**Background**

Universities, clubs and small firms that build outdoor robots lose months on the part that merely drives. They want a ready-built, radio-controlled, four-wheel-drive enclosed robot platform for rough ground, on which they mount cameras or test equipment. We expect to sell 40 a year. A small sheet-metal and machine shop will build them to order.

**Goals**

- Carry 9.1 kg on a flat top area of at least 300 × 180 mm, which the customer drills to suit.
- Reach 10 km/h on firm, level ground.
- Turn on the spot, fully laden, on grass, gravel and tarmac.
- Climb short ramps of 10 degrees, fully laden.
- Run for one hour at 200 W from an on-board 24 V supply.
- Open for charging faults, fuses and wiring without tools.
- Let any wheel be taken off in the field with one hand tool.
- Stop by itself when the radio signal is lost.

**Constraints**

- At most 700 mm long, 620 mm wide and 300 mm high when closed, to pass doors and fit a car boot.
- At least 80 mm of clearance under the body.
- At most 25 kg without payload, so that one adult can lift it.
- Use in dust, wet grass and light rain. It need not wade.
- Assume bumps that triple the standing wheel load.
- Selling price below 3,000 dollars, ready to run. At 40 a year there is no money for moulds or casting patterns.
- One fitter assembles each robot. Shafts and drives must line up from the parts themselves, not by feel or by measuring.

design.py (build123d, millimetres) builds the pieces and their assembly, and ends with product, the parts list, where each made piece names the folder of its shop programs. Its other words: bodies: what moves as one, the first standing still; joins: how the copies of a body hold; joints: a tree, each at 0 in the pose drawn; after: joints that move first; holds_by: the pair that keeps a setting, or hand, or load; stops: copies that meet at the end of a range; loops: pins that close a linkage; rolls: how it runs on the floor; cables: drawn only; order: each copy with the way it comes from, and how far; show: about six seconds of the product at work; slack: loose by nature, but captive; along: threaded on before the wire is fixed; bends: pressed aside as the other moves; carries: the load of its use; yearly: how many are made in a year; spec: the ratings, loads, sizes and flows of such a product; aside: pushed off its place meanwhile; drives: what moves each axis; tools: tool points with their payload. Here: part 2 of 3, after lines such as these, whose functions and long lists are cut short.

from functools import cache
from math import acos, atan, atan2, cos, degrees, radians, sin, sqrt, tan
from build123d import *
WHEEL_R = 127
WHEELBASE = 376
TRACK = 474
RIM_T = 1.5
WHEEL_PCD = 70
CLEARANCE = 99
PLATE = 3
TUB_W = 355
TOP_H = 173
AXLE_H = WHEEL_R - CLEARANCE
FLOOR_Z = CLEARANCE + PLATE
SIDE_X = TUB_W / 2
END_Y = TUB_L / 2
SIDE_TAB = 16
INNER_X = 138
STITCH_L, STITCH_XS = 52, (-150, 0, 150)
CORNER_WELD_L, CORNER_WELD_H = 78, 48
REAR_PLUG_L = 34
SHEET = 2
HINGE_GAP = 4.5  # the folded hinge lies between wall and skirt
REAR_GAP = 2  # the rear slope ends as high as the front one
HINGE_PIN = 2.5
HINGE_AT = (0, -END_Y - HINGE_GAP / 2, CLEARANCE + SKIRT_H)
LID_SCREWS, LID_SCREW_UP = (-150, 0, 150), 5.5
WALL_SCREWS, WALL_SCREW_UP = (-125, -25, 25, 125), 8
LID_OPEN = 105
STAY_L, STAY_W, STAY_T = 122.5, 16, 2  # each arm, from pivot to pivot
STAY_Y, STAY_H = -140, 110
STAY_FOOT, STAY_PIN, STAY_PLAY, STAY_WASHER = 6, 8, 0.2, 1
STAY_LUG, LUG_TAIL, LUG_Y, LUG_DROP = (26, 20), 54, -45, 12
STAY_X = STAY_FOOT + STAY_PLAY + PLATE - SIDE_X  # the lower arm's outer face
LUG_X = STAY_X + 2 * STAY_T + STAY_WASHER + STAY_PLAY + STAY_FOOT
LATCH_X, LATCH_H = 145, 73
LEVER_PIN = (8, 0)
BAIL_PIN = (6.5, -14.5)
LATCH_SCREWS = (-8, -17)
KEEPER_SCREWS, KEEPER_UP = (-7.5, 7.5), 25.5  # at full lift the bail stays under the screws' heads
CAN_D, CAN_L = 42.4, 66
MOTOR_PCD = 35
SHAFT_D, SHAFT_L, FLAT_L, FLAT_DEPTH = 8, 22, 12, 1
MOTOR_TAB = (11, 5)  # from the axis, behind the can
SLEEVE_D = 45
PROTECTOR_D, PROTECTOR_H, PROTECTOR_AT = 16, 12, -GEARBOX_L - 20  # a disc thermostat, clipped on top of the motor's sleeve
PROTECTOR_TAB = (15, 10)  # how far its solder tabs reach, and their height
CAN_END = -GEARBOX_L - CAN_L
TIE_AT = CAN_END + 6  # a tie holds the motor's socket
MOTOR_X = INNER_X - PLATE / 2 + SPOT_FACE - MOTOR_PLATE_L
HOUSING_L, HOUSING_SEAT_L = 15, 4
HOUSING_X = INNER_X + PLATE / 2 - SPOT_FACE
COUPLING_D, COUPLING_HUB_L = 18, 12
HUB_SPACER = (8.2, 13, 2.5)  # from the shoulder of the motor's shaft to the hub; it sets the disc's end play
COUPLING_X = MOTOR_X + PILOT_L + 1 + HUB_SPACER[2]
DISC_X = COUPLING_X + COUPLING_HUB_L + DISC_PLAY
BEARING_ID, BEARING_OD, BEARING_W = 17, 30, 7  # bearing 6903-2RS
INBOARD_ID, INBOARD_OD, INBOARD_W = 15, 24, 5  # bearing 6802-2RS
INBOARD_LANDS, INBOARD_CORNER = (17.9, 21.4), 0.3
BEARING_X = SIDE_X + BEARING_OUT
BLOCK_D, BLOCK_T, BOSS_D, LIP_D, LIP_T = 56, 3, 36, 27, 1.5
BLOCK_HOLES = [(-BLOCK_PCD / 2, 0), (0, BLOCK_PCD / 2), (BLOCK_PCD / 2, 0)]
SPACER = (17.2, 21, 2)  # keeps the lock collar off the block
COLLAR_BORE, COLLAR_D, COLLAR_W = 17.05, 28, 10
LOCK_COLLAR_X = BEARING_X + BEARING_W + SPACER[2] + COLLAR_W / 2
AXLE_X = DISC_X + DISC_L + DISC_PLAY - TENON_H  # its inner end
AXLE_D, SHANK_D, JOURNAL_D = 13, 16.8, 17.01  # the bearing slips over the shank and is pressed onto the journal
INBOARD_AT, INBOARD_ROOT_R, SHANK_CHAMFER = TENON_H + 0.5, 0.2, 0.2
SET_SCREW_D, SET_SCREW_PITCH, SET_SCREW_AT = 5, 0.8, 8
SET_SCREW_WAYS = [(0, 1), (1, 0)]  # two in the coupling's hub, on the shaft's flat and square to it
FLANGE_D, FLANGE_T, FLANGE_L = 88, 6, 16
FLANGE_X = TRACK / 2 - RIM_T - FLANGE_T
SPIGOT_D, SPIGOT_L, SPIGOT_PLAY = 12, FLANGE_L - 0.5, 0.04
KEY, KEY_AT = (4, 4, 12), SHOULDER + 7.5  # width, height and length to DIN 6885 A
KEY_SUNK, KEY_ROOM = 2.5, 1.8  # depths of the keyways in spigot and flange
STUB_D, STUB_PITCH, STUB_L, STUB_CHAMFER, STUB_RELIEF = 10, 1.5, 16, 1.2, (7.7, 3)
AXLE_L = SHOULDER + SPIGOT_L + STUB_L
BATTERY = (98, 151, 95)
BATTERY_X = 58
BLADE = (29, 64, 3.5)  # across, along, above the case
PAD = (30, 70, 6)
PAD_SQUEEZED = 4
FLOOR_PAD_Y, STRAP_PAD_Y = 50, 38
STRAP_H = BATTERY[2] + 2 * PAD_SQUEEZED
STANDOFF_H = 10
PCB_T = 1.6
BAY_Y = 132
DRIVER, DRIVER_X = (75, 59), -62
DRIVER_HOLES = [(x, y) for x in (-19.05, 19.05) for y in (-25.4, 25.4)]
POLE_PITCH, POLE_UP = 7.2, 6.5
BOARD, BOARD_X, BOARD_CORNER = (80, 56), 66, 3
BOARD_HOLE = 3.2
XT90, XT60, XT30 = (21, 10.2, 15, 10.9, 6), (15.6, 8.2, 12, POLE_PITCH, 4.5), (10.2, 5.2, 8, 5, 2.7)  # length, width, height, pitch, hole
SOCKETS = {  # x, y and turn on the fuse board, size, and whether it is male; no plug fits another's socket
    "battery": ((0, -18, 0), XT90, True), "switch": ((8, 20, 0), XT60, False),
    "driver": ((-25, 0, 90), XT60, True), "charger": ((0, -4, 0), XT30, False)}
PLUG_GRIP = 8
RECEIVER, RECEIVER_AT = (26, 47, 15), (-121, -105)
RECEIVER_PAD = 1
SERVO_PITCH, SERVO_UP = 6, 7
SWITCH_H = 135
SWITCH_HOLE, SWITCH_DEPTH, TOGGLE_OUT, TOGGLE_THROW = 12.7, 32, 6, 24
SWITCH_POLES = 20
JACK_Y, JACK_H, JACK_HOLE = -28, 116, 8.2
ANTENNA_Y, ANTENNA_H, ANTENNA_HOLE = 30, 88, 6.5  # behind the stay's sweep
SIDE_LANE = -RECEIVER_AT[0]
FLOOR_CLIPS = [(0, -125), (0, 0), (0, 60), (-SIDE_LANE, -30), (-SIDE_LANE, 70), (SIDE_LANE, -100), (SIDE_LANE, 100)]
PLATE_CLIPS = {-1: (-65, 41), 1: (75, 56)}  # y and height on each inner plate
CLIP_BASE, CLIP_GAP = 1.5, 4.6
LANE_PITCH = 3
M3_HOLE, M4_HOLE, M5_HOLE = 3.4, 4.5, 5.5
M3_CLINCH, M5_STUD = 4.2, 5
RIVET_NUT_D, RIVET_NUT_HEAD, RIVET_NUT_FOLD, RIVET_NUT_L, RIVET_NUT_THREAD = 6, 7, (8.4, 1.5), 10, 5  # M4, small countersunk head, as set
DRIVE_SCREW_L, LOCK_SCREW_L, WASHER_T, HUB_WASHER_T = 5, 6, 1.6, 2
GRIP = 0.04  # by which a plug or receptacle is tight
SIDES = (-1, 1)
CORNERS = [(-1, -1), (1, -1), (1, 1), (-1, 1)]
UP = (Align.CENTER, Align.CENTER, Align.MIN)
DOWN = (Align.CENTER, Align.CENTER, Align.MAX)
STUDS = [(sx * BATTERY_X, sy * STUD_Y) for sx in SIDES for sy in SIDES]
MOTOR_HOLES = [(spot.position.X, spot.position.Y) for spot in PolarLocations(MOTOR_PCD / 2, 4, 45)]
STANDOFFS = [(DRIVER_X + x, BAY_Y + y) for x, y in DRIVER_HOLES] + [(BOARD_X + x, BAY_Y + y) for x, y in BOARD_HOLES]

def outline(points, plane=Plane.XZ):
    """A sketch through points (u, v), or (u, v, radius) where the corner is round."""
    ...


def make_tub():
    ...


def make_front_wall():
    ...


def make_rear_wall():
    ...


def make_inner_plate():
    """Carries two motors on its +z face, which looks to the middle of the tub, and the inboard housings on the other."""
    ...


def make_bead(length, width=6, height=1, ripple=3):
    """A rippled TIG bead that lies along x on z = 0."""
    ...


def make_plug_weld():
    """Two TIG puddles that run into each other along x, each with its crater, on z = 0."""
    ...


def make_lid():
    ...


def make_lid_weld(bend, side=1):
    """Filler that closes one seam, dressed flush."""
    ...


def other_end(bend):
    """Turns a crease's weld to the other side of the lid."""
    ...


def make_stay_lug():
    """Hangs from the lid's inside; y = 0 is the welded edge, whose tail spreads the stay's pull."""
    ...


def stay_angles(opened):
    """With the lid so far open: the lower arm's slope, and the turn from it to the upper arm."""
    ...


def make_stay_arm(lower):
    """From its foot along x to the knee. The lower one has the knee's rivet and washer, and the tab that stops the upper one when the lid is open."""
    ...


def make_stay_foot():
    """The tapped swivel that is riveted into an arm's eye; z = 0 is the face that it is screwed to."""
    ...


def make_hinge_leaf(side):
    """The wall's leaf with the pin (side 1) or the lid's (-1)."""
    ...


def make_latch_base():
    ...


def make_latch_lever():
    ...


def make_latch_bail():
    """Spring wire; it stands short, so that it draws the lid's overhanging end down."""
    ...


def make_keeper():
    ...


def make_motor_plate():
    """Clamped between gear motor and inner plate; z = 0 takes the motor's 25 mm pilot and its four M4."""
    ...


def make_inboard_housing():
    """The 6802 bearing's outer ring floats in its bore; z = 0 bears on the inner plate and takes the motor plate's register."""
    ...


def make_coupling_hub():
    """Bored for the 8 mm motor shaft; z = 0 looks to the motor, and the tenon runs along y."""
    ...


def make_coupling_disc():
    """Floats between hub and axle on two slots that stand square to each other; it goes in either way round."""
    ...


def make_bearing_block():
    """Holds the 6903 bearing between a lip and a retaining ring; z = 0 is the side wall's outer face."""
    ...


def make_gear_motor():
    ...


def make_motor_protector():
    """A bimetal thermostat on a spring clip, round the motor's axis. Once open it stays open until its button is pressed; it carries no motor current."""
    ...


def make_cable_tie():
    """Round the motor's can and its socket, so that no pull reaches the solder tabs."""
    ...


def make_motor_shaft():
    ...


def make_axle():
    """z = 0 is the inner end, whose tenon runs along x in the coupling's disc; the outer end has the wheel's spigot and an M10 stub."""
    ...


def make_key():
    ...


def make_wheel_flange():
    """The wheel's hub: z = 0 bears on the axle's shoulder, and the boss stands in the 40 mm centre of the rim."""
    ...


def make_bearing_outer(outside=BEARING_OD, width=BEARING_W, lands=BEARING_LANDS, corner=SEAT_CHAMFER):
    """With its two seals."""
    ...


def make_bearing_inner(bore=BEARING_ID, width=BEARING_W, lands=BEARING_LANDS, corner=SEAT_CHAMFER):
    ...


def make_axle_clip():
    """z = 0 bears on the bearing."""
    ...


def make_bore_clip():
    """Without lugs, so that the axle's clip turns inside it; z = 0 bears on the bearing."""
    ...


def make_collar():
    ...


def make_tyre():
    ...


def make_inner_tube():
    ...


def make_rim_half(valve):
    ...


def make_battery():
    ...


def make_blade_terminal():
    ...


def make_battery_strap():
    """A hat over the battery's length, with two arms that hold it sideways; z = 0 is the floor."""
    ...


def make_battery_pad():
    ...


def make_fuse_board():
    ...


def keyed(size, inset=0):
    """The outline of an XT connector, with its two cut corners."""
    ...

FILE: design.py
def make_socket(size, male=True, legs=True):
    """A male half has its pins in a shroud; a female one has a nose that fills it."""
    with BuildPart() as socket:
        extrude(keyed(size), size[2] if male else size[2] / 2)
        extrude(Pos(0, 0, size[2]) * keyed(size, 0.8), -size[2] / 2, mode=Mode.SUBTRACT if male else Mode.ADD)
        if legs:
            with GridLocations(size[3], 0, 2, 1):
                Cylinder(size[4] / 2 - 0.1, 2 * PCB_T, align=DOWN)
    return socket.part


def make_plug(size, male=False):
    with BuildPart() as plug:
        extrude(Pos(0, 0, PLUG_GRIP) * keyed(size), -PLUG_GRIP - (size[2] / 2 if male else 0))
        extrude(keyed(size, 0.8 + (GRIP if male else -GRIP) / 2), -size[2] / 2, mode=Mode.SUBTRACT if male else Mode.ADD)
    return plug.part


def make_driver_board():
    with BuildPart() as board:
        with BuildSketch():
            RectangleRounded(*DRIVER, 2)
            with Locations(*DRIVER_HOLES):
                Circle(BOARD_HOLE / 2, mode=Mode.SUBTRACT)
        extrude(amount=PCB_T)
        with Locations(*[(20.5, y, PCB_T) for y in (-8, 8)]):  # capacitors
            Cylinder(5, 15, align=UP)
        with Locations((-24, 13, PCB_T)):  # mode switches
            Box(7, 16, 4, align=UP)
        with Locations((-22, -8, PCB_T)):  # controller
            Box(7, 7, 1.2, align=UP)
        with Locations((4 - DRIVER[0] / 2, 0, PCB_T)):  # the header of the radio leads and the 5 V output
            Box(8, 4 * SERVO_PITCH, 5, align=UP)
    return board.part


def make_driver_sink():
    with BuildPart() as sink:
        Box(28, DRIVER[1] - 2, 15, align=UP)
        with Locations((0, 0, 4)), GridLocations(0, 5.5, 1, 10):
            Box(28, 3.5, 11, align=UP, mode=Mode.SUBTRACT)
    return sink.part


def make_driver_terminals():
    """Six screw terminals, whose mouths face +x."""
    with BuildPart() as block:
        Box(10, 6 * POLE_PITCH, 14, align=(Align.MAX, Align.CENTER, Align.MIN))
        with GridLocations(0, POLE_PITCH, 1, 6):
            with Locations((0, 0, POLE_UP)):
                Box(3, 4.6, 6, mode=Mode.SUBTRACT)
            with Locations((-5, 0, 14)):
                Cylinder(2.4, 2, align=DOWN, mode=Mode.SUBTRACT)
                Box(4, 0.8, 3, align=DOWN, mode=Mode.SUBTRACT)
    return block.part


def make_receiver():
    with BuildPart() as receiver:
        Box(*RECEIVER, align=UP)
        fillet(receiver.edges().filter_by(Axis.Y), 2)
        with Locations((0, RECEIVER[1] / 2, SERVO_UP)), GridLocations(SERVO_PITCH / 2, 0, 7, 1):
            Box(2.6, 12, 8, mode=Mode.SUBTRACT)
    return receiver.part


def make_receiver_pad():
    with BuildPart() as pad:
        Box(RECEIVER[0] - 6, RECEIVER[1] - 7, RECEIVER_PAD, align=UP)
    return pad.part


def make_servo_plug():
    with BuildPart() as plug:
        Box(2.6 + GRIP, 14, 8, align=(Align.CENTER, Align.MIN, Align.CENTER))
    return plug.part


def make_cable_clip():
    under = CLIP_BASE + CLIP_GAP
    with BuildPart() as clip:
        Box(17, 20, CLIP_BASE, align=UP)
        extrude(outline([(-8, CLIP_BASE), (-8, under + 1.2, 1.5), (7, under + 1.2), (7, under), (-6.8, under), (-6.8, CLIP_BASE)]), 5, both=True)
    return clip.part


def make_switch():
    """z = 0 is the wall's inner face."""
    with BuildPart() as switch:
        Box(36, 20, SWITCH_DEPTH - 6, align=DOWN)
        Cylinder(6, 12, align=UP)
        with Locations((0, 0, TOGGLE_OUT + PLATE)):
            Sphere(3.55, mode=Mode.SUBTRACT)
            Cone(1.9, 4.6, 3, align=UP, mode=Mode.SUBTRACT)
            Cylinder(0.75, 10, rotation=(90, 0, 0))  # the toggle's pin
        with GridLocations(SWITCH_POLES, 0, 2, 1):  # screw terminals
            Box(10, 12, SWITCH_DEPTH - 3, align=DOWN)
            Cylinder(4, SWITCH_DEPTH, align=DOWN)
    return switch.part


def make_toggle():
    with BuildPart() as toggle:
        Sphere(3.5)
        revolve(outline([(0, 0), (1.7, 0), (2.6, 15, 2), (0, 15)]), Axis.Z)
        Cylinder(0.8, 10, rotation=(0, 90, 0), mode=Mode.SUBTRACT)
    return toggle.part


def make_jack():
    with BuildPart() as jack:
        revolve(outline([(0, -7), (2.8, -7), (2.8, 2), (5, 2), (5, 0), (4, 0), (4, -8), (3.25, -8), (3.25, -13), (0, -13)]), Axis.Z)
        with Locations((0, 0, -7)):
            Cylinder(1, 8, align=UP)
    return jack.part


def make_jack_cap():
    """A rubber bung for the charging socket, on a strap from a ring round its flange; z = 0 is the wall's outer face."""
    with BuildPart() as cap:
        revolve(outline([(5, 0), (6.5, 0), (6.5, 1.5), (5, 1.5)]), Axis.Z)
        revolve(outline([(1.5, -2), (2.6, -2), (2.9, -1.5), (2.9, 2), (6.5, 2), (6.5, 4, 1), (0, 4), (0, 2), (1.5, 2)]), Axis.Z)
        extrude(outline([(-6, 0), (-14, 0, 1.9), (-14, 4, 1.9), (-4, 4), (-4, 3), (-13, 3, 0.9), (-13, 1, 0.9), (-6, 1)], Plane.YZ), 1.5, both=True)
    return cap.part


def make_antenna_socket():
    """z = 0 is the wall's inner face."""
    with BuildPart() as socket:
        extrude(hexagon(9.5), -2)
        Cylinder(3.175, 11, align=UP)
        Cylinder(1.6, 8, align=DOWN)
    return socket.part


def make_antenna():
    with BuildPart() as antenna:
        revolve(outline([(3.175, 0), (4.5, 0), (4.5, 9), (3.8, 10), (3.4, 28, 2.5), (0, 28), (0, 5.5), (3.175, 5.5)]), Axis.Z)
    return antenna.part


# ---------------------------------------------------------------- standard fasteners

def hexagon(flats):
    with BuildSketch() as sketch:
        RegularPolygon(flats / 2, 6, major_radius=False)
    return sketch.sketch


def shank(d, length):
    return outline([(0, 0), (d / 2, 0), (d / 2, 0.12 * d - length), (0.38 * d, -length), (0, -length)])


def hex_blank(flats, height):
    corner, cut = flats / sqrt(3), flats / 17
    with BuildPart() as blank:
        extrude(hexagon(flats), height)
        revolve(outline([(0, 0), (flats / 2 - 0.05, 0), (corner + 0.05, cut), (corner + 0.05, height - cut), (flats / 2 - 0.05, height), (0, height)]),
                Axis.Z, mode=Mode.INTERSECT)
    return blank.part


def make_pan_screw(length):
    with BuildPart() as screw:
        revolve(outline([(0, 0), (2.8, 0), (2.8, 2.4, 1.4), (0, 2.4)]), Axis.Z)
        revolve(shank(3, length), Axis.Z)
        for plane in (Plane.XZ, Plane.YZ):
            extrude(outline([(-1.6, 2.5), (-0.4, 0.8), (0.4, 0.8), (1.6, 2.5)], plane), 0.35, both=True, mode=Mode.SUBTRACT)
    return screw.part


def make_cap_screw(length):
    with BuildPart() as screw:
        revolve(outline([(0, 0), (3.5, 0), (3.5, 3.6), (3.15, 4), (0, 4)]), Axis.Z)
        revolve(shank(4, length), Axis.Z)
        extrude(Pos(0, 0, 4) * hexagon(3), -2.2, mode=Mode.SUBTRACT)
    return screw.part


def make_button_screw(length):
    with BuildPart() as screw:
        with BuildSketch(Plane.XZ):
            with BuildLine():
                Polyline((1.55, 2.2), (0, 2.2), (0, 0), (3.8, 0), (3.8, 0.4))
                RadiusArc((3.8, 0.4), (1.55, 2.2), -4.5)
            make_face()
        revolve(axis=Axis.Z)
        revolve(shank(4, length), Axis.Z)
        extrude(Pos(0, 0, 2.2) * hexagon(2.5), -1.3, mode=Mode.SUBTRACT)
    return screw.part


def make_set_screw(length):
    with BuildPart() as screw:
        revolve(shank(SET_SCREW_D, length), Axis.Z)
        extrude(hexagon(2.5), -2, mode=Mode.SUBTRACT)
    return screw.part


def make_wheel_bolt():
    with BuildPart() as bolt:
        add(hex_blank(13, 5.3))
        revolve(shank(8, 25), Axis.Z)
    return bolt.part


def make_nut(d, flats, height, insert=0):
    with BuildPart() as nut:
        add(hex_blank(flats, height))
        if insert:
            with Locations((0, 0, height)):
                Cone(0.47 * flats, 0.4 * flats, insert, align=UP)
        Hole(d / 2)
    return nut.part


def make_ring(d, outside, height):
    with BuildPart() as ring:
        Cylinder(outside / 2, height, align=UP)
        Hole(d / 2)
    return ring.part


def make_clinch_nut(d, hole, outside, height):
    with BuildPart() as nut:
        Cylinder(outside / 2, height, align=UP)
        Cylinder(hole / 2, 0.9, align=DOWN)
        Hole(d / 2)
    return nut.part


def make_rivet_nut():
    """As set; z = 0 is the face that its head lies flush with, and its fold grips the wall from behind."""
    body, head, (fold, height), plain = RIVET_NUT_D / 2, RIVET_NUT_HEAD / 2, RIVET_NUT_FOLD, RIVET_NUT_THREAD - RIVET_NUT_L
    with BuildPart() as nut:
        revolve(outline([(M4_HOLE / 2, 0), (head, 0), (body, body - head), (body, -PLATE), (fold / 2, -PLATE, 0.4), (fold / 2, -PLATE - height, 0.7),
                         (body, -PLATE - height), (body, -RIVET_NUT_L), (2, -RIVET_NUT_L), (2, plain), (M4_HOLE / 2, plain)]), Axis.Z)
    return nut.part


def make_stud():
    with BuildPart() as stud:
        revolve(outline([(0, 0), (M5_STUD / 2, 0), (M5_STUD / 2, 11.4), (1.9, 12), (0, 12)]), Axis.Z)
    return stud.part


# ---------------------------------------------------------------- places

def facing(at, way, x_dir=None):
    return Plane(at, x_dir=x_dir, z_dir=way).location


def on_axles(x):
    """One place on each wheel's axis, x from the middle; z points outward and y up."""
    return [facing((sx * x, sy * WHEELBASE / 2, WHEEL_R), (sx, 0, 0), (0, sx, 0)) for sx, sy in CORNERS]


def round_axles(x, circle):
    return [hub * Rot(Z=45 + 90 * k) * Pos(circle / 2, 0, 0) for hub in on_axles(x) for k in range(4)]


def at_blocks(x):
    return [hub * Pos(u, v, 0) for hub in on_axles(x) for u, v in BLOCK_HOLES]


def on_end(sy, x, height, upright=False):
    return facing((x, sy * END_Y, CLEARANCE + height), (0, sy, 0), (0, 0, 1) if upright else (1, 0, 0))


def on_board(name, plug=False):
    """The place of a socket on the fuse board, or of its plug."""
    (x, y, turn), size, _ = SOCKETS[name]
    return Pos(BOARD_X + x, BAY_Y + y, BOARD_Z + plug * size[2]) * Rot(Z=turn)


def on_side(sx, y, height, out=0):
    return facing((sx * (SIDE_X + out), y, CLEARANCE + height), (sx, 0, 0), (0, sx, 0))


BOARD_Z = CLEARANCE + STANDOFF_H + PCB_T
BATTERY_Z = FLOOR_Z + PAD_SQUEEZED
BLADE_Z = BATTERY_Z + BATTERY[2] + BLADE[2]
BLADE_XS = [sx * BATTERY_X + s * BLADE[0] for sx in SIDES for s in SIDES]
RECEIVER_Z = FLOOR_Z + RECEIVER_PAD
SERVO_XS = [RECEIVER_AT[0] + k * SERVO_PITCH / 2 for k in (-1, 1, 3)]  # throttle, steering, supply
SERVO_Y = RECEIVER_AT[1] + RECEIVER[1] / 2 - 6
LID_PLACE = Pos(0, 0, CLEARANCE + TOP_H)
LATCHES = [Pos(sx * LATCH_X, END_Y, CLEARANCE + LATCH_H) for sx in SIDES]
TOGGLE_AT = (SIDE_X + TOGGLE_OUT, 0, CLEARANCE + SWITCH_H)
FRONT, REAR = (0, -1, 0), (0, 1, 0)
STAY_SLOPE, STAY_TURN = stay_angles(0)
LOWER_ARM = facing((STAY_X, STAY_Y, CLEARANCE + STAY_H), (1, 0, 0), REAR) * Rot(Z=STAY_SLOPE)
KNEE = LOWER_ARM * Pos(STAY_L, 0, STAY_T + STAY_WASHER)
UPPER_ARM = KNEE * Rot(Z=STAY_TURN) * Pos(STAY_L, 0, 0) * Rot(Z=180)
MOTOR_SOCKETS = [motor * Pos(0, (CAN_D + XT30[1]) / 2, TIE_AT - XT30[2] / 2) for motor in on_axles(MOTOR_X)]
PROTECTORS = on_axles(MOTOR_X + PROTECTOR_AT)
FLANGES = [place * Rot(Z=90) for place in on_axles(FLANGE_X)]

if __name__ == "__main__":
    inner_plate, motor_plate, axle, flange = make_inner_plate(), make_motor_plate(), make_axle(), make_wheel_flange()
    stitch, edge_weld, corner_weld = make_bead(STITCH_L), make_bead(SIDE_TAB + 2), make_bead(CORNER_WELD_L)
    plug_weld, long_plug_weld = make_plug_weld(), make_bead(REAR_PLUG_L, 8, 1, 5)
    front_crease, rear_crease = make_lid_weld(1), make_lid_weld(2)
    motor, shaft, protector, tie = make_gear_motor(), make_motor_shaft(), make_motor_protector(), make_cable_tie()
    collar, axle_clip, bore_clip, stay_foot = make_collar(), make_axle_clip(), make_bore_clip(), make_stay_foot()
    block, outer_ring, inner_ring, spacer = make_bearing_block(), make_bearing_outer(), make_bearing_inner(), make_ring(*SPACER)
    housing, coupling_hub, coupling_disc, hub_spacer = make_inboard_housing(), make_coupling_hub(), make_coupling_disc(), make_ring(*HUB_SPACER)
    inboard_outer = make_bearing_outer(INBOARD_OD, INBOARD_W, INBOARD_LANDS, INBOARD_CORNER)
    inboard_inner = make_bearing_inner(INBOARD_ID, INBOARD_W, INBOARD_LANDS, INBOARD_CORNER)
    tyre, tube, outer_rim, inner_rim = make_tyre(), make_inner_tube(), make_rim_half(True), make_rim_half(False)
    base, lever, bail, keeper = make_latch_base(), make_latch_lever(), make_latch_bail(), make_keeper()
    battery, strap, pad, terminal = make_battery(), make_battery_strap(), make_battery_pad(), make_blade_terminal()
    motor_socket, motor_plug, servo_plug, clip = make_socket(XT30, legs=False), make_plug(XT30), make_servo_plug(), make_cable_clip()
    short_pan, long_pan, button, motor_screw = make_pan_screw(5), make_pan_screw(6), make_button_screw(10), make_cap_screw(40)
    drive_screw, lock_screw, bolt, washer = make_set_screw(DRIVE_SCREW_L), make_set_screw(LOCK_SCREW_L), make_wheel_bolt(), make_ring(8.4, 16, WASHER_T)
    wheel_nut, strap_nut = make_nut(8, 13, 6.8, 2.4), make_nut(5, 8, 4.7, 1.5)
    key, hub_washer, hub_nut = make_key(), make_ring(10.5, 20, HUB_WASHER_T), make_nut(STUB_D, 16, 8.4, 3)
    clinch_nut, rivet_nut, block_screw = make_clinch_nut(3, M3_CLINCH, 6.3, 1.5), make_rivet_nut(), make_button_screw(16)
    stud, standoff = make_stud(), make_ring(3, M3_CLINCH, STANDOFF_H)
    hinge, rim_face = Pos(HINGE_AT), TRACK / 2 + RIM_T
    bearings = on_axles(BEARING_X)
    set_screws = [Pos(0, SHAFT_D / 2 - FLAT_DEPTH + DRIVE_SCREW_L, 0) * Rot(X=-90), Pos(SHAFT_D / 2 + DRIVE_SCREW_L, 0, 0) * Rot(Y=90)]
    assembly = Compound(children=[
        Pos(0, 0, CLEARANCE) * make_tub(),  # Tub-1
        facing((0, PLATE - END_Y, CLEARANCE), FRONT, (1, 0, 0)) * make_front_wall(),  # Front wall-1
        facing((0, END_Y, CLEARANCE), FRONT, (1, 0, 0)) * make_rear_wall(),  # Rear wall-1
        *[facing((sx * INNER_X, 0, CLEARANCE), (-sx, 0, 0), (0, -sx, 0)) * inner_plate for sx in SIDES],  # Inner plate
        *[on_end(-1, x, PLATE) * stitch for x in STITCH_XS],  # Stitch weld
        on_end(1, 0, PLATE) * make_bead(TUB_W - 2 * PLATE, 4, 0.7, 6),  # Seam weld-1
        *[on_end(sy, sx * (SIDE_X - PLATE), AXLE_H, True) * edge_weld for sx, sy in CORNERS],  # Edge weld
        *[on_end(-1, sx * INNER_X, AXLE_H, True) * plug_weld for sx in SIDES],  # Front plug weld
        *[on_end(1, sx * INNER_X, AXLE_H, True) * long_plug_weld for sx in SIDES],  # Rear plug weld
        *[on_side(sx, sy * (END_Y - PLATE), CORNER_WELD_H) * Rot(Z=90) * corner_weld for sx, sy in CORNERS],  # Corner weld
        *[Pos(x, y, CLEARANCE) * stud for x, y in STUDS],  # Stud
        *[Pos(x, y, CLEARANCE) * standoff for x, y in STANDOFFS],  # Standoff
        *[place * rivet_nut for place in at_blocks(SIDE_X)],  # Block nut

        LID_PLACE * make_lid(),  # Lid-1
        LID_PLACE * make_lid_weld(0, -1),  # Lid weld front left-1
        LID_PLACE * make_lid_weld(0, 1),  # Lid weld front right-1
        LID_PLACE * make_lid_weld(3, -1),  # Lid weld rear left-1
        LID_PLACE * make_lid_weld(3, 1),  # Lid weld rear right-1
        *[LID_PLACE * place * front_crease for place in (other_end(1), Pos())],  # Front crease weld
        *[LID_PLACE * place * rear_crease for place in (other_end(2), Pos())],  # Rear crease weld
        LID_PLACE * facing((LUG_X, LUG_Y, -SHEET), (1, 0, 0), REAR) * make_stay_lug(),  # Stay lug-1
        LOWER_ARM * make_stay_arm(True),  # Lower stay arm-1
        UPPER_ARM * make_stay_arm(False),  # Upper stay arm-1
        LOWER_ARM * Pos(0, 0, -STAY_PLAY - STAY_FOOT) * stay_foot,  # Stay foot-1
        UPPER_ARM * Pos(0, 0, STAY_T + STAY_PLAY + STAY_FOOT) * Rot(X=180) * stay_foot,  # Stay foot-2
        on_side(-1, STAY_Y, STAY_H) * button,  # Stay screw-1
        LID_PLACE * facing((LUG_X + PLATE, LUG_Y, -SHEET - LUG_DROP), (1, 0, 0)) * button,  # Stay screw-2
        hinge * make_hinge_leaf(1),  # Wall leaf-1
        hinge * make_hinge_leaf(-1),  # Lid leaf-1
        *[hinge * facing((x, HINGE_PIN / 2, WALL_SCREW_UP), FRONT) * clinch_nut for x in WALL_SCREWS],  # Wall leaf nut
        *[hinge * facing((x, -HINGE_PIN / 2, LID_SCREW_UP), REAR) * clinch_nut for x in LID_SCREWS],  # Lid leaf nut
        *[hinge * facing((x, HINGE_GAP / 2 + PLATE, WALL_SCREW_UP), REAR) * long_pan for x in WALL_SCREWS],  # Hinge screw
        *[hinge * facing((x, -HINGE_GAP / 2 - SHEET, LID_SCREW_UP), FRONT) * short_pan for x in LID_SCREWS],  # Lid screw
        *[latch * base for latch in LATCHES],  # Latch base
        *[latch * lever for latch in LATCHES],  # Latch lever
        *[latch * bail for latch in LATCHES],  # Latch bail
        *[latch * keeper for latch in LATCHES],  # Keeper
        *[latch * facing((0, 1, up), REAR) * long_pan for latch in LATCHES for up in LATCH_SCREWS],  # Latch screw
        *[latch * facing((0, -PLATE, up), FRONT) * clinch_nut for latch in LATCHES for up in LATCH_SCREWS],  # Latch nut
        *[latch * facing((x, REAR_GAP + SHEET + 1, KEEPER_UP), REAR) * short_pan for latch in LATCHES for x in KEEPER_SCREWS],  # Keeper screw
        *[latch * facing((x, REAR_GAP, KEEPER_UP), FRONT) * clinch_nut for latch in LATCHES for x in KEEPER_SCREWS],  # Keeper nut

        *[place * motor_plate for place in on_axles(MOTOR_X)],  # Motor plate
        *[place * motor for place in on_axles(MOTOR_X)],  # Gear motor
        *[place * shaft for place in on_axles(MOTOR_X)],  # Motor shaft
        *[place * protector for place in PROTECTORS],  # Motor protector
        *[place * motor_socket for place in MOTOR_SOCKETS],  # Motor socket
        *[place * Pos(0, 0, XT30[2]) * motor_plug for place in MOTOR_SOCKETS],  # Motor plug
        *[place * tie for place in on_axles(MOTOR_X + TIE_AT)],  # Cable tie
        *[place * hub_spacer for place in on_axles(COUPLING_X - HUB_SPACER[2])],  # Hub spacer
        *[place * coupling_hub for place in on_axles(COUPLING_X)],  # Coupling hub
        *[place * coupling_disc for place in on_axles(DISC_X)],  # Coupling disc
        *[place * housing for place in on_axles(HOUSING_X)],  # Inboard housing
        *[place * motor_screw for place in round_axles(HOUSING_X + HOUSING_L, MOTOR_PCD)],  # Motor screw
        *[place * inboard_outer for place in on_axles(AXLE_X + INBOARD_AT)],  # Inboard bearing outer ring
        *[place * inboard_inner for place in on_axles(AXLE_X + INBOARD_AT)],  # Inboard bearing inner ring
        *[place * block for place in on_axles(SIDE_X)],  # Bearing block
        *[place * block_screw for place in at_blocks(SIDE_X + BLOCK_T)],  # Block screw
        *[place * outer_ring for place in bearings],  # Bearing outer ring
        *[place * inner_ring for place in bearings],  # Bearing inner ring
        *[place * bore_clip for place in bearings],  # Bore clip
        *[place * axle_clip for place in bearings],  # Axle clip
        *[place * spacer for place in on_axles(BEARING_X + BEARING_W)],  # Spacer
        *[place * axle for place in on_axles(AXLE_X)],  # Axle
        *[place * Plane.ZX.offset(SPIGOT_D / 2 - KEY_SUNK).location * key for place in on_axles(AXLE_X + KEY_AT)],  # Key
        *[place * flange for place in FLANGES],  # Wheel flange
        *[place * hub_washer for place in on_axles(FLANGE_X + FLANGE_L)],  # Hub washer
        *[place * hub_nut for place in on_axles(FLANGE_X + FLANGE_L + HUB_WASHER_T)],  # Hub nut
        *[place * collar for place in on_axles(LOCK_COLLAR_X)],  # Lock collar
        *[place * spot * drive_screw for place in on_axles(COUPLING_X + SET_SCREW_AT) for spot in set_screws],  # Drive set screw
        *[place * facing((0, JOURNAL_D / 2 + LOCK_SCREW_L, 0), REAR) * lock_screw for place in on_axles(LOCK_COLLAR_X)],  # Lock set screw
        *[place * tyre for place in on_axles(TRACK / 2)],  # Tyre
        *[place * tube for place in on_axles(TRACK / 2)],  # Inner tube
        *[place * outer_rim for place in on_axles(TRACK / 2)],  # Outer rim
        *[place * Rot(X=180) * inner_rim for place in on_axles(TRACK / 2)],  # Inner rim
        *[place * washer for place in round_axles(rim_face, WHEEL_PCD)],  # Wheel washer
        *[place * bolt for place in round_axles(rim_face + WASHER_T, WHEEL_PCD)],  # Wheel bolt
        *[place * Rot(X=180) * wheel_nut for place in round_axles(FLANGE_X, WHEEL_PCD)],  # Wheel nut

        *[Pos(sx * BATTERY_X, sy * FLOOR_PAD_Y, FLOOR_Z) * Rot(Z=90) * pad for sx in SIDES for sy in SIDES],  # Battery pad
        *[Pos(sx * BATTERY_X, sy * STRAP_PAD_Y, FLOOR_Z + STRAP_H - PAD[2]) * pad for sx in SIDES for sy in SIDES],  # Battery pad
        *[Pos(sx * BATTERY_X, 0, BATTERY_Z) * battery for sx in SIDES],  # Battery
        *[Pos(sx * BATTERY_X, 0, FLOOR_Z) * strap for sx in SIDES],  # Battery strap
        *[Pos(x, y, FLOOR_Z + SHEET) * strap_nut for x, y in STUDS],  # Strap nut
        *[Pos(x, BLADE[1], BLADE_Z) * terminal for x in BLADE_XS],  # Blade terminal
        Pos(BOARD_X, BAY_Y, BOARD_Z - PCB_T) * make_fuse_board(),  # Fuse board-1

        on_board("battery") * make_socket(XT90),  # Battery socket-1
        on_board("battery", plug=True) * make_plug(XT90),  # Battery plug-1
        on_board("switch") * make_socket(XT60, male=False),  # Switch socket-1
        on_board("switch", plug=True) * make_plug(XT60, male=True),  # Switch plug-1
        on_board("driver") * make_socket(XT60),  # Power socket-1
        on_board("driver", plug=True) * make_plug(XT60),  # Power plug-1
        on_board("charger") * make_socket(XT30, male=False),  # Charge lead socket-1
        on_board("charger", plug=True) * make_plug(XT30, male=True),  # Charge lead plug-1
        Pos(DRIVER_X, BAY_Y, BOARD_Z - PCB_T) * make_driver_board(),  # Driver board-1
        Pos(DRIVER_X, BAY_Y, BOARD_Z) * make_driver_sink(),  # Driver heat sink-1
        Pos(DRIVER_X + DRIVER[0] / 2, BAY_Y, BOARD_Z) * make_driver_terminals(),  # Driver terminals-1
        *[Pos(x, y, BOARD_Z) * long_pan for x, y in STANDOFFS],  # Board screw
        Pos(*RECEIVER_AT, FLOOR_Z) * make_receiver_pad(),  # Receiver pad-1
        Pos(*RECEIVER_AT, RECEIVER_Z) * make_receiver(),  # Receiver-1
        *[Pos(x, SERVO_Y, RECEIVER_Z + SERVO_UP) * servo_plug for x in SERVO_XS],  # Servo plug
        *[Pos(x, y, FLOOR_Z) * clip for x, y in FLOOR_CLIPS],  # Cable clip
        *[facing((sx * (INNER_X - PLATE / 2), y, CLEARANCE + h), (-sx, 0, 0), (0, 0, 1)) * clip for sx, (y, h) in PLATE_CLIPS.items()],  # Cable clip
        on_side(1, 0, SWITCH_H, -PLATE) * Rot(Z=90) * make_switch(),  # Main switch-1
        on_side(1, 0, SWITCH_H, TOGGLE_OUT) * Rot(X=TOGGLE_THROW / 2) * make_toggle(),  # Toggle-1
        on_side(1, 0, SWITCH_H) * make_nut(12, 16, 2.5),  # Switch nut-1
        on_side(1, JACK_Y, JACK_H) * make_jack(),  # Charging socket-1
        on_side(1, JACK_Y, JACK_H) * make_jack_cap(),  # Socket cap-1
        on_side(1, JACK_Y, JACK_H, -PLATE) * Rot(X=180) * make_nut(8, 13, 4),  # Socket nut-1
        on_side(-1, ANTENNA_Y, ANTENNA_H, -PLATE) * make_antenna_socket(),  # Antenna socket-1
        on_side(-1, ANTENNA_Y, ANTENNA_H) * make_nut(6.35, 8, 2),  # Antenna nut-1
        on_side(-1, ANTENNA_Y, ANTENNA_H, 3) * make_antenna(),  # Antenna-1
    ])


# ---------------------------------------------------------------- the harness

def lead(d, colour, *corners):
    """A lead in the body from corner to corner, bent at 3.2 diameters."""
    points = [Vector(c) for c in corners]
    ways = [(b - a).normalized() for a, b in zip(points, points[1:])]
    through = [(points[0], ways[0])]
    for corner, before, after in zip(points[1:], ways, ways[1:]):
        back = 3.2 * d * tan(radians(before.get_angle(after)) / 2)
        through += [(corner - before * back, before), (corner + after * back, after)]
    through.append((points[-1], ways[-1]))
    return {"d": d, "finish": f"{colour} plastic", "through": [["body", [round(v, 2) for v in p], [round(v, 4) for v in way]] for p, way in through]}


def pole(name, side):
    """Where a lead leaves a plug on the fuse board; side 1 is its square end."""
    return tuple((on_board(name, plug=True) * Pos(side * SOCKETS[name][1][3] / 2, 0, PLUG_GRIP)).position)


def pigtails(d):
    """From the socket on each motor straight to its solder tabs, so that nothing parts a motor from the driver that brakes it."""
    return [lead(d, colour, *[(socket * Pos(s * XT30[3] / 2, 0, -back)).position for back in (0, 3.3 * d)],
                 (motor * Pos(s * MOTOR_TAB[0], 0.3, CAN_END - MOTOR_TAB[1])).position)
            for motor, socket in zip(on_axles(MOTOR_X), MOTOR_SOCKETS) for s, colour in ((1, "red"), (-1, "black"))]


def protector_loop(d, floor_z):
    """The receiver's 5 V: from the driver through the four protectors in turn, to its supply plug."""
    inner, outer = (MOTOR_X + PROTECTOR_AT + s * PROTECTOR_TAB[0] for s in SIDES)
    axle, z = WHEELBASE / 2, WHEEL_R + SLEEVE_D / 2 + PROTECTOR_TAB[1]
    header, plug = (DRIVER_X - DRIVER[0] / 2, BAY_Y + 1.5 * SERVO_PITCH, BOARD_Z + 2.5), (SERVO_XS[2], SERVO_Y + 14, RECEIVER_Z + SERVO_UP)
    turn_x, turn_y, low = header[0] - 10, plug[1] + 8, RECEIVER_Z + RECEIVER[2] + 3
    lane = [(outer, axle, z), (SIDE_LANE, axle, z), (SIDE_LANE, axle - 35, z), (SIDE_LANE, axle - 50, floor_z)]
    runs = [[header, (turn_x, *header[1:]), (turn_x, axle - 35, z), (turn_x, axle, z), (-outer, axle, z)],
            *[[(-inner, sy * axle, z), (0, sy * axle, z + 8), (inner, sy * axle, z)] for sy in SIDES],
            lane + [(x, -y, h) for x, y, h in reversed(lane)],
            [(-outer, -axle, z), (plug[0], -axle, z), (plug[0], 35 - axle, z), (plug[0], 55 - axle, low), (plug[0], turn_y, low),
             (plug[0], turn_y, plug[2]), plug]]
    return [lead(d, "red", *run) for run in runs]


def harness():
    power, motor, thin, radio = 4.5, 2.2, 1.6, 1.3  # 10, 16 and 20 AWG; flat two-wire lead
    mouth_x, mouth_z, blade_y = DRIVER_X + DRIVER[0] / 2 - 1.5, BOARD_Z + POLE_UP, BLADE[1] + 20
    mouth_y = [BAY_Y + (2.5 - k) * POLE_PITCH for k in range(6)]  # M1A, M1B, B+, B-, M2A, M2B
    jack_z, in_clip = CLEARANCE + JACK_H, CLIP_BASE + CLIP_GAP / 2
    floor_z, plate_x, clip_z, over = FLOOR_Z + in_clip, INNER_X - PLATE / 2 - in_clip, CLEARANCE + PLATE_CLIPS[1][1], WHEEL_R + 36

    def to_motor(sx, sy, colour, x, y):
        """Up from (x, y), across, down to the can, and into the back of the motor's plug; the lead that goes further out lies higher."""
        side = 1 if colour == "red" else -1
        end = (MOTOR_SOCKETS[CORNERS.index((sx, sy))] * Pos(side * XT30[3] / 2, 0, XT30[2] + PLUG_GRIP)).position
        out, top = end.X + sx * 10 + 2 * side * sy, over + LANE_PITCH * (side * sx * sy > 0)
        return (x, y, top), (out, end.Y - sy * 20, top), (out, end.Y, end.Z), end

    low, link_a, link_b, high = BLADE_XS
    plus, minus = (pole("battery", s) for s in (1, -1))
    leads = [lead(power, "red", (high, blade_y, BLADE_Z), (high, blade_y + 8, BLADE_Z), (*plus[:2], BLADE_Z), plus),
             lead(power, "black", (low, blade_y, BLADE_Z), (low, minus[1], BLADE_Z), (*minus[:2], BLADE_Z), minus),
             lead(power, "red", *[(x, blade_y + out, BLADE_Z) for x, out in ((link_a, 0), (link_a, 15), (link_b, 15), (link_b, 0))]),
             *pigtails(motor), *protector_loop(thin, floor_z)]
    for s, colour, y in ((1, "red", mouth_y[2]), (-1, "black", mouth_y[3])):  # switch and charging leads keep to the inner plate, clear of battery and fuses
        end, tab, z = pole("switch", s), CLEARANCE + SWITCH_H - s * SWITCH_POLES / 2, clip_z + 2.3 - 2.4 * s
        leads.append(lead(power, "red", (SIDE_X - PLATE - SWITCH_DEPTH, 0, tab), (plate_x - 6, 0, tab), (plate_x, 44 - 3 * s, z),
                          (plate_x, end[1] - 21, z), (plate_x - 21, end[1], z), (*end[:2], z), end))
        end, tab, z = pole("charger", s), JACK_Y - s * 2, clip_z - 4.2 - 0.9 * s
        leads.append(lead(thin, colour, (SIDE_X - 13, tab, jack_z), (plate_x, tab, jack_z), (plate_x, tab, z),
                          (plate_x, end[1] - 16, z), (BOARD_X + 17, end[1] - 16, z), (*end[:2], z), end))
        end = pole("driver", s)
        leads.append(lead(power, colour, (mouth_x, y, mouth_z), (mouth_x + 17, y, mouth_z), (mouth_x + 17, y, 175), (*end[:2], 175), end))
    for k, sx, far, colour in [(0, 1, -1, "red"), (1, 1, 1, "black"), (4, -1, 1, "black"), (5, -1, -1, "red")]:
        y, lane, z, rise = mouth_y[k], sx * LANE_PITCH * (1 - far / 2), mouth_z - 1.2, -148 - LANE_PITCH * far
        leads.append(lead(motor, colour, (mouth_x, y, z), (lane, y, z), (lane, 102, z), (lane, 75, floor_z), (lane, rise, floor_z),
                          *to_motor(sx, -1, colour, lane, rise)))
        z = mouth_z + 1.2
        leads.append(lead(motor, colour, (mouth_x, y, z), (mouth_x + 10, y, z), *to_motor(sx, 1, colour, mouth_x + 10, y)))
    for x, s in zip(SERVO_XS, (1, -1)):
        y, z, plug_z = BAY_Y + s * SERVO_PITCH / 2, BOARD_Z + 2.5, RECEIVER_Z + SERVO_UP
        leads.append(lead(radio, "orange", (DRIVER_X - DRIVER[0] / 2, y, z), (x, y, z), (x, 115, z), (x, 90, floor_z), (x, -48, floor_z),
                          (x, -62, plug_z), (x, SERVO_Y + 14, plug_z)))
    x, y, z, top = RECEIVER_AT[0] - 9, RECEIVER_AT[1] - 15, CLEARANCE + PLATE_CLIPS[-1][1], CLEARANCE + ANTENNA_H
    leads.append(lead(1.8, "grey", (x, y, RECEIVER_Z + RECEIVER[2]), (x, y, z), (-plate_x, y + 30, z), (-plate_x, ANTENNA_Y, z),
                      (-plate_x, ANTENNA_Y, top), (PLATE + 8 - SIDE_X, ANTENNA_Y, top)))
    return leads


# ---------------------------------------------------------------- the product

def some(name, *numbers):
    return [f"{name}-{n}" for n in numbers]


def all_of(name, count):
    return some(name, *range(1, count + 1))


def share(name, k, each):
    """The k-th set of a piece's copies."""
    return some(name, *range(each * (k - 1) + 1, each * k + 1))


def put(copies, way=(0, 0, 1), travel=200):
    return {"put": copies, "from": list(way), "travel": travel}


def thread(male, d, pitch, start, end):
    return {"male": male, "d": d, "pitch": pitch, "from": list(start), "to": list(end)}


def made(folder, material="aluminium 5052-H32", finish="aluminium"):
    return {"folder": folder, "material": material, "finish": finish}


def bought(name, material, finish, grams, **more):
    return {"bought": name, "material": material, "finish": finish, "grams": grams, **more}


def filler(what):
    return {"bought": f"ER5356 filler rod, laid by TIG as {what}", "material": "aluminium 5052-H32", "finish": "aluminium"}


WHEELS = ["front left wheel", "front right wheel", "rear right wheel", "rear left wheel"]  # as seen from the front
NUMBERED = list(enumerate(CORNERS, 1))
LID_WELDS = {-1: ["Lid weld front left-1", "Front crease weld-1", "Rear crease weld-1", "Lid weld rear left-1"],
             1: ["Lid weld front right-1", "Front crease weld-2", "Rear crease weld-2", "Lid weld rear right-1"]}
WHEEL = "pneumatic wheel 3.00-4, diamond tread, with tube and split steel rim, 40 mm centre, four bolt holes on 70"
MOTOR = "planetary gear motor IG42, 24 V 35 W, 24:1, 240 rpm"
BEARING = "sealed ball bearing 6903-2RS, 17 x 30 x 7"
INBOARD_BEARING = "sealed ball bearing 6802-2RS, 15 x 24 x 5"
HINGE = "aluminium piano hinge 26 x 1 x 325, stainless pin, punched to order"
STAY = "folding lid stay, 2 x 122.5 mm, friction knee 2.5 N m with stop, swivel feet M4"
LATCH = "draw latch with spring wire bail and slotted base, 45 mm"
CONTROLLER = "two-channel motor driver 24 V, 2 x 12 A, 25 A peak, with overcurrent and thermal limit, radio inputs with time-out, and 5 V output"
SWITCH = "sealed heavy-duty toggle switch, on-off, 50 A 28 V DC, screw terminals"
END_WALLS = {-1: "Front wall-1", 1: "Rear wall-1"}
STAY_ARMS = ["Lower stay arm-1", "Upper stay arm-1"]
WALL_CLIPS = some("Cable clip", len(FLOOR_CLIPS) + 1, len(FLOOR_CLIPS) + 2)
PLUGS = ["Battery", "Switch", "Power", "Charge lead"]
UNLATCHED = {"left lever": 90, "right lever": 90, "left bail": -90, "right bail": -90}


def motor_steps(k, sx):
    out = (sx, 0, 0)
    return [
        # The first set screw stands just clear of the flat, so the hub goes on one way only.
        {"group": f"motor {k}", "steps": [put([f"Gear motor-{k}", f"Motor shaft-{k}"]), put([f"Hub spacer-{k}"], out, 40),
                                          put([f"Coupling hub-{k}"], out, 40),
                                          put([f"Drive set screw-{2 * k - 1}"], travel=20), put([f"Drive set screw-{2 * k}"], (0, sx, 0), 20),
                                          put([f"Motor plate-{k}"], out, 40),
                                          put([f"Motor protector-{k}"], (-sx, 0, 0), 80), put([f"Motor socket-{k}"], travel=30),
                                          {"put": [f"Cable tie-{k}"], "in_place": "tied"}]},
        {"put": [f"@motor {k}"], "path": [[-sx * 6.5, 0, 0], [0, 0, 200]]},
        {"put": [f"Inboard housing-{k}"], "path": [[sx * 6, 0, 0], [0, 0, 200]]},
        # Screws and driver pass through the notches in the side wall.
        put(share("Motor screw", k, 4), out, 80),
    ]


def wheel_steps(k, sx):
    out, back = (sx, 0, 0), (-sx, 0, 0)
    return [
        {"group": f"bearing {k}", "steps": [put([f"Bearing block-{k}"]), put([f"Bearing outer ring-{k}", f"Bearing inner ring-{k}"], back, 20),
                                            put([f"Bore clip-{k}"], back, 20)]},
        {"group": f"axle {k}", "steps": [
            put([f"Axle-{k}"]), put([f"Lock collar-{k}"], back, 80), put([f"Spacer-{k}"], back, 80), put([f"@bearing {k}"], back, 80),
            put([f"Axle clip-{k}"], back, 80), put([f"Inboard bearing outer ring-{k}", f"Inboard bearing inner ring-{k}"], back, 20),
            put([f"Lock set screw-{k}", f"Key-{k}"], travel=20)]},
        # The greased disc hangs on the motor's shaft, and the axle is turned until its tenon finds the slot.
        # The hub was pushed against its spacer and tightened on the bench, so the disc has its end play once the block is screwed to the wall.
        # The block's screws lie in the open until the wheel goes on.
        put([f"Coupling disc-{k}"], out, 60), put([f"@axle {k}"], out, 100), put(share("Block screw", k, 3), out, 120),
        # The tyre is inflated once its four bolts are tight, and is let down before they are ever undone.
        {"group": f"wheel {k}", "steps": [
            put([f"Wheel flange-{k}"]), put([f"{name}-{k}" for name in ("Tyre", "Inner tube", "Outer rim", "Inner rim")], out, 120),
            put(share("Wheel washer", k, 4), out, 60), put(share("Wheel bolt", k, 4), out, 80), put(share("Wheel nut", k, 4), back, 60)]},
        put([f"@wheel {k}"], out, 100), put([f"Hub washer-{k}"], out, 60), put([f"Hub nut-{k}"], out, 60),
    ]


product = {
    "name": "4WD all-terrain enclosed robot platform",
    "yearly": 40,
    "pieces": {
        "Tub": made("tub"), "Front wall": made("front_wall"), "Rear wall": made("rear_wall"), "Inner plate": made("inner_plate"),
        "Lid": made("lid"), "Battery strap": made("battery_strap"), "Stay lug": made("stay_lug"),
        "Motor plate": made("motor_plate", "aluminium 6061-T6"), "Bearing block": made("bearing_block", "aluminium 6061-T6"),
        "Axle": {**made("axle", "steel C45", "black paint"), "threads": [
            thread(True, STUB_D, STUB_PITCH, (0, 0, AXLE_L), (0, 0, AXLE_L - STUB_L + STUB_RELIEF[1]))]},
        "Inboard housing": made("inboard_housing", "aluminium 6061-T6"), "Coupling disc": made("coupling_disc", "phosphor bronze", "bronze"),
        "Coupling hub": {**made("coupling_hub", "steel C45", "blackened steel"), "threads": [
            thread(False, SET_SCREW_D, SET_SCREW_PITCH, *[(x * d / 2, y * d / 2, SET_SCREW_AT) for d in (COUPLING_D, SHAFT_D)]) for x, y in SET_SCREW_WAYS]},
        "Wheel flange": made("wheel_flange", "aluminium 6061-T6", "black paint"),
        "Battery pad": made("battery_pad", "foam", "black foam"),
        "Fuse board": made("fuse_board", "FR4", "green plastic"),
        "Stitch weld": filler("a stitch"), "Seam weld": filler("a long seam"),
        "Edge weld": filler("a short run"), "Corner weld": filler("a corner seam"),
        "Front plug weld": filler("a plug"), "Rear plug weld": filler("a long plug"),
        "Lid weld front left": filler("a dressed front left corner"), "Lid weld front right": filler("a dressed front right corner"),
        "Lid weld rear left": filler("a dressed rear left corner"), "Lid weld rear right": filler("a dressed rear right corner"),
        "Front crease weld": filler("a dressed shallow mitre"), "Rear crease weld": filler("a dressed steep mitre"),
        "Gear motor": bought(MOTOR, "mild steel S235", "zinc steel", 490, threads=[
            thread(False, 4, 0.7, (x, y, 0), (x, y, -6)) for x, y in MOTOR_HOLES]),
        "Motor shaft": bought(MOTOR, "steel C45", "steel", 12),
        "Motor protector": bought("manual-reset bimetal thermostat KSD301, opens at 80 C, with spring clip for 45 mm", "bakelite", "black plastic", 12),
        "Bearing outer ring": bought(BEARING, "bearing steel 100Cr6", "steel", 12),
        "Bearing inner ring": bought(BEARING, "bearing steel 100Cr6", "steel", 6),
        "Inboard bearing outer ring": bought(INBOARD_BEARING, "bearing steel 100Cr6", "steel", 4.5),
        "Inboard bearing inner ring": bought(INBOARD_BEARING, "bearing steel 100Cr6", "steel", 2.5),
        "Bore clip": bought("retaining ring without lugs for a 30 mm bore, 1.2 thick", "spring steel", "blackened steel", 1.8, flexible=True),
        "Axle clip": bought("circlip DIN 471 17 x 1", "spring steel", "blackened steel", 0.8, flexible=True),
        "Lock collar": bought("shaft collar 17 x 28 x 10, tapped M5", "mild steel S235", "zinc steel", 29,
                              threads=[thread(False, SET_SCREW_D, SET_SCREW_PITCH, (0, COLLAR_D / 2, 0), (0, COLLAR_BORE / 2, 0))]),
        "Key": bought("parallel key DIN 6885 A 4 x 4 x 12", "steel C45", "steel", 1.4),
        "Spacer": bought("steel spacer ring 17 x 21 x 2", "mild steel S235", "zinc steel", 1.8),
        "Hub spacer": bought("steel spacer ring 8.2 x 13 x 2.5", "mild steel S235", "zinc steel", 1.6),
        "Tyre": bought(WHEEL, "rubber NR", "#262628 rubber", 560),
        "Inner tube": bought(WHEEL, "rubber", "black rubber", 110),
        "Outer rim": bought(WHEEL, "steel DC01", "black paint", 230),
        "Inner rim": bought(WHEEL, "steel DC01", "black paint", 230),
        "Wall leaf": bought(HINGE, "aluminium 5052-H32", "aluminium", 24),
        "Lid leaf": bought(HINGE, "aluminium 5052-H32", "aluminium", 15),
        "Latch base": bought(LATCH, "steel DC01", "zinc steel", 4),
        "Latch lever": bought(LATCH, "steel DC01", "zinc steel", 7),
        "Latch bail": bought(LATCH, "spring steel", "zinc steel", 2, flexible=True),
        "Lower stay arm": bought(STAY, "steel DC01", "zinc steel", 44), "Upper stay arm": bought(STAY, "steel DC01", "zinc steel", 32),
        "Stay foot": bought(STAY, "mild steel S235", "zinc steel", 8, threads=[thread(False, 4, 0.7, (0, 0, 0), (0, 0, STAY_FOOT + STAY_T + 1))]),
        "Keeper": bought("keeper for a wire bail, 22 mm", "steel DC01", "zinc steel", 2),
        "Battery": bought("sealed lead-acid battery 12 V 14 Ah", "ABS", "dark grey plastic", 4200),
        "Blade terminal": bought("insulated crimp receptacle 6.3 mm with backing spring, 10 AWG, 32 A", "brass C260", "yellow plastic", 2),
        "Battery socket": bought("XT90 board socket, male, 45 A, 90 A peak", "PA6", "yellow plastic", 7),
        "Battery plug": bought("XT90 plug, female, 45 A, 90 A peak", "PA6", "yellow plastic", 8),
        "Switch socket": bought("XT60 board socket, female, 30 A, 60 A peak", "PA6", "yellow plastic", 3),
        "Switch plug": bought("XT60 plug, male, 30 A, 60 A peak", "PA6", "yellow plastic", 4),
        "Power socket": bought("XT60 board socket, male, 30 A, 60 A peak", "PA6", "yellow plastic", 3),
        "Power plug": bought("XT60 plug, female, 30 A, 60 A peak", "PA6", "yellow plastic", 4),
        "Charge lead socket": bought("XT30 board socket, female, 15 A", "PA6", "yellow plastic", 1),
        "Charge lead plug": bought("XT30 plug, male, 15 A", "PA6", "yellow plastic", 1),
        "Motor socket": bought("XT30 lead socket, male, 15 A", "PA6", "yellow plastic", 1),
        "Motor plug": bought("XT30 plug, female, 15 A", "PA6", "yellow plastic", 1),
        "Driver board": bought(CONTROLLER, "FR4", "#1c3a2a plastic", 24),
        "Driver heat sink": bought(CONTROLLER, "aluminium 6063-T6", "aluminium", 30),
        "Driver terminals": bought(CONTROLLER, "PA6", "green plastic", 10),
        "Receiver": bought("six-channel 2.4 GHz radio receiver, 5 V, with failsafe", "ABS", "black plastic", 15),
        "Receiver pad": bought("double-sided adhesive foam pad 20 x 40", "foam", "grey foam", 1),
        "Servo plug": bought("three-pin servo plug", "PA6", "black plastic", 1),
        "Cable clip": bought("adhesive flat cable clip", "PA6", "white plastic", 1),
        "Cable tie": bought("cable tie 3.6 x 200", "PA6", "black plastic", 1, flexible=True),
        "Main switch": bought(SWITCH, "bakelite", "black plastic", 45, threads=[thread(True, 12, 0.8, (0, 0, 0), (0, 0, 12))]),
        "Toggle": bought(SWITCH, "brass C360", "chrome", 3),
        "Switch nut": bought("panel nut, 15/32-32", "brass C360", "chrome", 2, threads=[thread(False, 12, 0.8, (0, 0, 0), (0, 0, 2.5))]),
        "Charging socket": {"bought": "JACK 5.5x2.1"}, "Socket nut": {"bought": "ISO4035 M8x1"},
        "Socket cap": bought("tethered dust cap for a 5.5 mm panel socket", "rubber EPDM", "black rubber", 0.6),
        "Antenna socket": bought("RP-SMA bulkhead socket", "brass C360", "brass", 4, threads=[thread(True, 6.35, 0.7, (0, 0, 0), (0, 0, 11))]),
        "Antenna nut": bought("panel nut, 1/4-36", "brass C360", "brass", 0.4, threads=[thread(False, 6.35, 0.7, (0, 0, 0), (0, 0, 2))]),
        "Antenna": bought("stub antenna 2.4 GHz, RP-SMA", "ABS", "black plastic", 4, threads=[thread(False, 6.35, 0.7, (0, 0, 0), (0, 0, 5.5))]),
        "Stud": {"bought": "STUD M5x12"}, "Standoff": {"bought": "STANDOFF M3x10"}, "Strap nut": {"bought": "ISO7040 M5"},
        "Block nut": bought("knurled rivet nut M4, small countersunk head, for a 6 mm hole and a grip of 3", "cold-heading steel C10C", "zinc steel", 1.3,
                            set=True, threads=[thread(False, 4, 0.7, (0, 0, RIVET_NUT_THREAD - RIVET_NUT_L), (0, 0, -RIVET_NUT_L))]),
        # Every screw that has no nylon-insert nut goes in with medium threadlocker, for which no join is listed
        "Motor screw": {"bought": "ISO4762 M4x40"}, "Block screw": {"bought": "ISO7380 M4x16"}, "Stay screw": {"bought": "ISO7380 M4x10"},
        **{name: {"bought": "CLINCH M3"} for name in ("Wall leaf nut", "Lid leaf nut", "Keeper nut", "Latch nut")},
        **{name: {"bought": "ISO7045 M3x5"} for name in ("Lid screw", "Keeper screw")},
        **{name: {"bought": "ISO7045 M3x6"} for name in ("Hinge screw", "Latch screw", "Board screw")},
        # At 4 N m the two set screws hold about 18 N m between them: five times what a pivot turn takes.
        "Drive set screw": {"bought": "ISO4026 M5x5"}, "Lock set screw": {"bought": "ISO4026 M5x6"},
        "Wheel bolt": {"bought": "ISO4017 M8x25"}, "Wheel washer": {"bought": "ISO7089 M8"}, "Wheel nut": {"bought": "ISO7040 M8"},
        # At 20 N m the hub nut clamps with 10 kN, and friction at the shoulder holds 11 N m, against a peak of 6.8; the key alone would bear that at 90 MPa.
        "Hub washer": {"bought": "ISO7089 M10"}, "Hub nut": {"bought": "ISO7040 M10"},
    },
    "bodies": {
        "body": ["Tub-1"],
        **{wheel: [f"{name}-{k}" for name in ("Motor shaft", "Hub spacer", "Coupling hub", "Coupling disc", "Inboard bearing inner ring",
                                              "Axle", "Wheel flange", "Bearing inner ring", "Axle clip", "Spacer", "Lock collar",
                                              "Lock set screw", "Key", "Hub washer", "Hub nut", "Tyre", "Inner tube", "Outer rim", "Inner rim")]
           + share("Drive set screw", k, 2) + share("Wheel bolt", k, 4) + share("Wheel washer", k, 4) + share("Wheel nut", k, 4)
           for k, wheel in enumerate(WHEELS, 1)},
        "lid": ["Lid-1", "Lid leaf-1", "Stay lug-1", "Stay foot-2", "Stay screw-2", *LID_WELDS[-1], *LID_WELDS[1], *all_of("Lid leaf nut", 3),
                *all_of("Lid screw", 3), *all_of("Keeper", 2), *all_of("Keeper screw", 4), *all_of("Keeper nut", 4)],
        "lower arm": STAY_ARMS[:1], "upper arm": STAY_ARMS[1:],
        "left lever": ["Latch lever-1"], "right lever": ["Latch lever-2"], "left bail": ["Latch bail-1"], "right bail": ["Latch bail-2"],
        "toggle": ["Toggle-1"],
    },
    "joins": [
        # TIG throughout; the fillets inside the tub, which stop short of the motors' seats, and those at the lug are not drawn
        *[[wall, plate, "weld"] for wall in END_WALLS.values() for plate in ("Tub-1", *all_of("Inner plate", 2))],
        *[[plate, "Tub-1", "weld"] for plate in all_of("Inner plate", 2)],
        *[[bead, END_WALLS[-1], "weld"] for bead in all_of("Stitch weld", 3)], ["Seam weld-1", END_WALLS[1], "weld"],
        *[[f"{bead}-{k}", END_WALLS[sy], "weld"] for k, (_, sy) in NUMBERED for bead in ("Edge weld", "Corner weld")],
        *[[bead, END_WALLS[-1], "weld"] for bead in all_of("Front plug weld", 2)],
        *[[bead, END_WALLS[1], "weld"] for bead in all_of("Rear plug weld", 2)],
        *[[bead, "Lid-1", "weld"] for side in SIDES for bead in LID_WELDS[side]],
        ["Stay lug-1", "Lid-1", "weld"],
        *[join for k, _ in NUMBERED for join in ([f"Bearing inner ring-{k}", f"Axle-{k}", "press"], [f"Axle clip-{k}", f"Axle-{k}", "snap"],
                                                 [f"Bore clip-{k}", f"Bearing block-{k}", "snap"], [f"Inboard bearing inner ring-{k}", f"Axle-{k}", "press"])],
        *[[f"Cable tie-{k}", f"{held}-{k}", "tie"] for k, _ in NUMBERED for held in ("Gear motor", "Motor socket")],
        *[[f"Motor protector-{k}", f"Gear motor-{k}", "clamp"] for k, _ in NUMBERED],
        *[[nut, "Tub-1", "stake"] for nut in all_of("Block nut", 12)],
        # Self-clinching parts hold by the sheet that flows into their grooves, not by a tight fit
        *[[part, "Tub-1", "press"] for part in all_of("Stud", 4) + all_of("Standoff", 8)],
        *[[nut, "Rear wall-1", "press"] for nut in all_of("Latch nut", 4)],
        *[[nut, "Wall leaf-1", "press"] for nut in all_of("Wall leaf nut", 4)],
        *[[nut, "Lid leaf-1", "press"] for nut in all_of("Lid leaf nut", 3)],
        *[[nut, "Lid-1", "press"] for nut in all_of("Keeper nut", 4)],
        # Pads and clips are self-adhesive.
        *[[part, "Tub-1", "glue"] for part in all_of("Battery pad", 4) + all_of("Cable clip", len(FLOOR_CLIPS)) + ["Receiver pad-1"]],
        *[[pad, f"Battery strap-{k}", "glue"] for k in (1, 2) for pad in share("Battery pad", 2 + k, 2)],
        *[[clip, f"Inner plate-{k}", "glue"] for k, clip in enumerate(WALL_CLIPS, 1)], ["Receiver-1", "Receiver pad-1", "glue"],
        *[[f"{name} socket-1", "Fuse board-1", "solder"] for name in PLUGS],
        # Receptacles and plugs hold by their contacts' springs, and pull off by hand
        *[[terminal, f"Battery-{k}", "press"] for k in (1, 2) for terminal in share("Blade terminal", k, 2)],
        *[[f"{name} plug-1", f"{name} socket-1", "press"] for name in PLUGS], ["Socket cap-1", "Charging socket-1", "press"],
        *[[f"Motor plug-{k}", f"Motor socket-{k}", "press"] for k, _ in NUMBERED],
        *[[plug, "Receiver-1", "press"] for plug in all_of("Servo plug", 3)],
    ],
    "joints": [
        *[{"name": wheel, "type": "hinge", "on": "body", "moves": wheel, "at": [sx * TRACK / 2, sy * WHEELBASE / 2, WHEEL_R], "axis": [1, 0, 0]}
          for wheel, (sx, sy) in zip(WHEELS, CORNERS)],
        # The two latches hold the lid shut. Open, it leans on the stay's stop, 30 degrees past its balance.
        {"name": "lid", "type": "hinge", "on": "body", "moves": "lid", "at": HINGE_AT, "axis": [1, 0, 0], "range": [0, LID_OPEN],
         "after": UNLATCHED, "holds_by": ["Latch bail-1", "Keeper-1"]},
        {"name": "stay foot", "type": "hinge", "on": "body", "moves": "lower arm", "at": LOWER_ARM.position, "axis": [1, 0, 0]},
        {"name": "stay knee", "type": "hinge", "on": "lower arm", "moves": "upper arm", "at": KNEE.position, "axis": [1, 0, 0], "holds_by": STAY_ARMS},
        *[joint for k, side, latch in zip((1, 2), ("left", "right"), LATCHES) for joint in (
            {"name": f"{side} lever", "type": "hinge", "on": "body", "moves": f"{side} lever", "at": (latch * Pos(0, *LEVER_PIN)).position,
             "axis": [1, 0, 0], "range": [0, 90], "after": {f"{side} bail": -90}, "holds_by": [f"Latch bail-{k}", f"Keeper-{k}"]},
            {"name": f"{side} bail", "type": "hinge", "on": f"{side} lever", "moves": f"{side} bail", "at": (latch * Pos(0, *BAIL_PIN)).position,
             "axis": [1, 0, 0], "slack": True})],
        {"name": "main switch", "type": "hinge", "on": "body", "moves": "toggle", "at": TOGGLE_AT, "axis": [0, -1, 0], "range": [0, TOGGLE_THROW],
         "holds_by": ["Main switch-1", "Toggle-1"]},
    ],
    "stops": [{"joint": "lid", "at": 0, "between": ["Lid-1", "Tub-1"]}, {"joint": "lid", "at": LID_OPEN, "between": STAY_ARMS}],
    "loops": [{"between": ["upper arm", "lid"], "at": UPPER_ARM.position, "axis": [1, 0, 0]}],
    "bends": [[f"Latch bail-{k}", f"Keeper-{k}"] for k in (1, 2)],
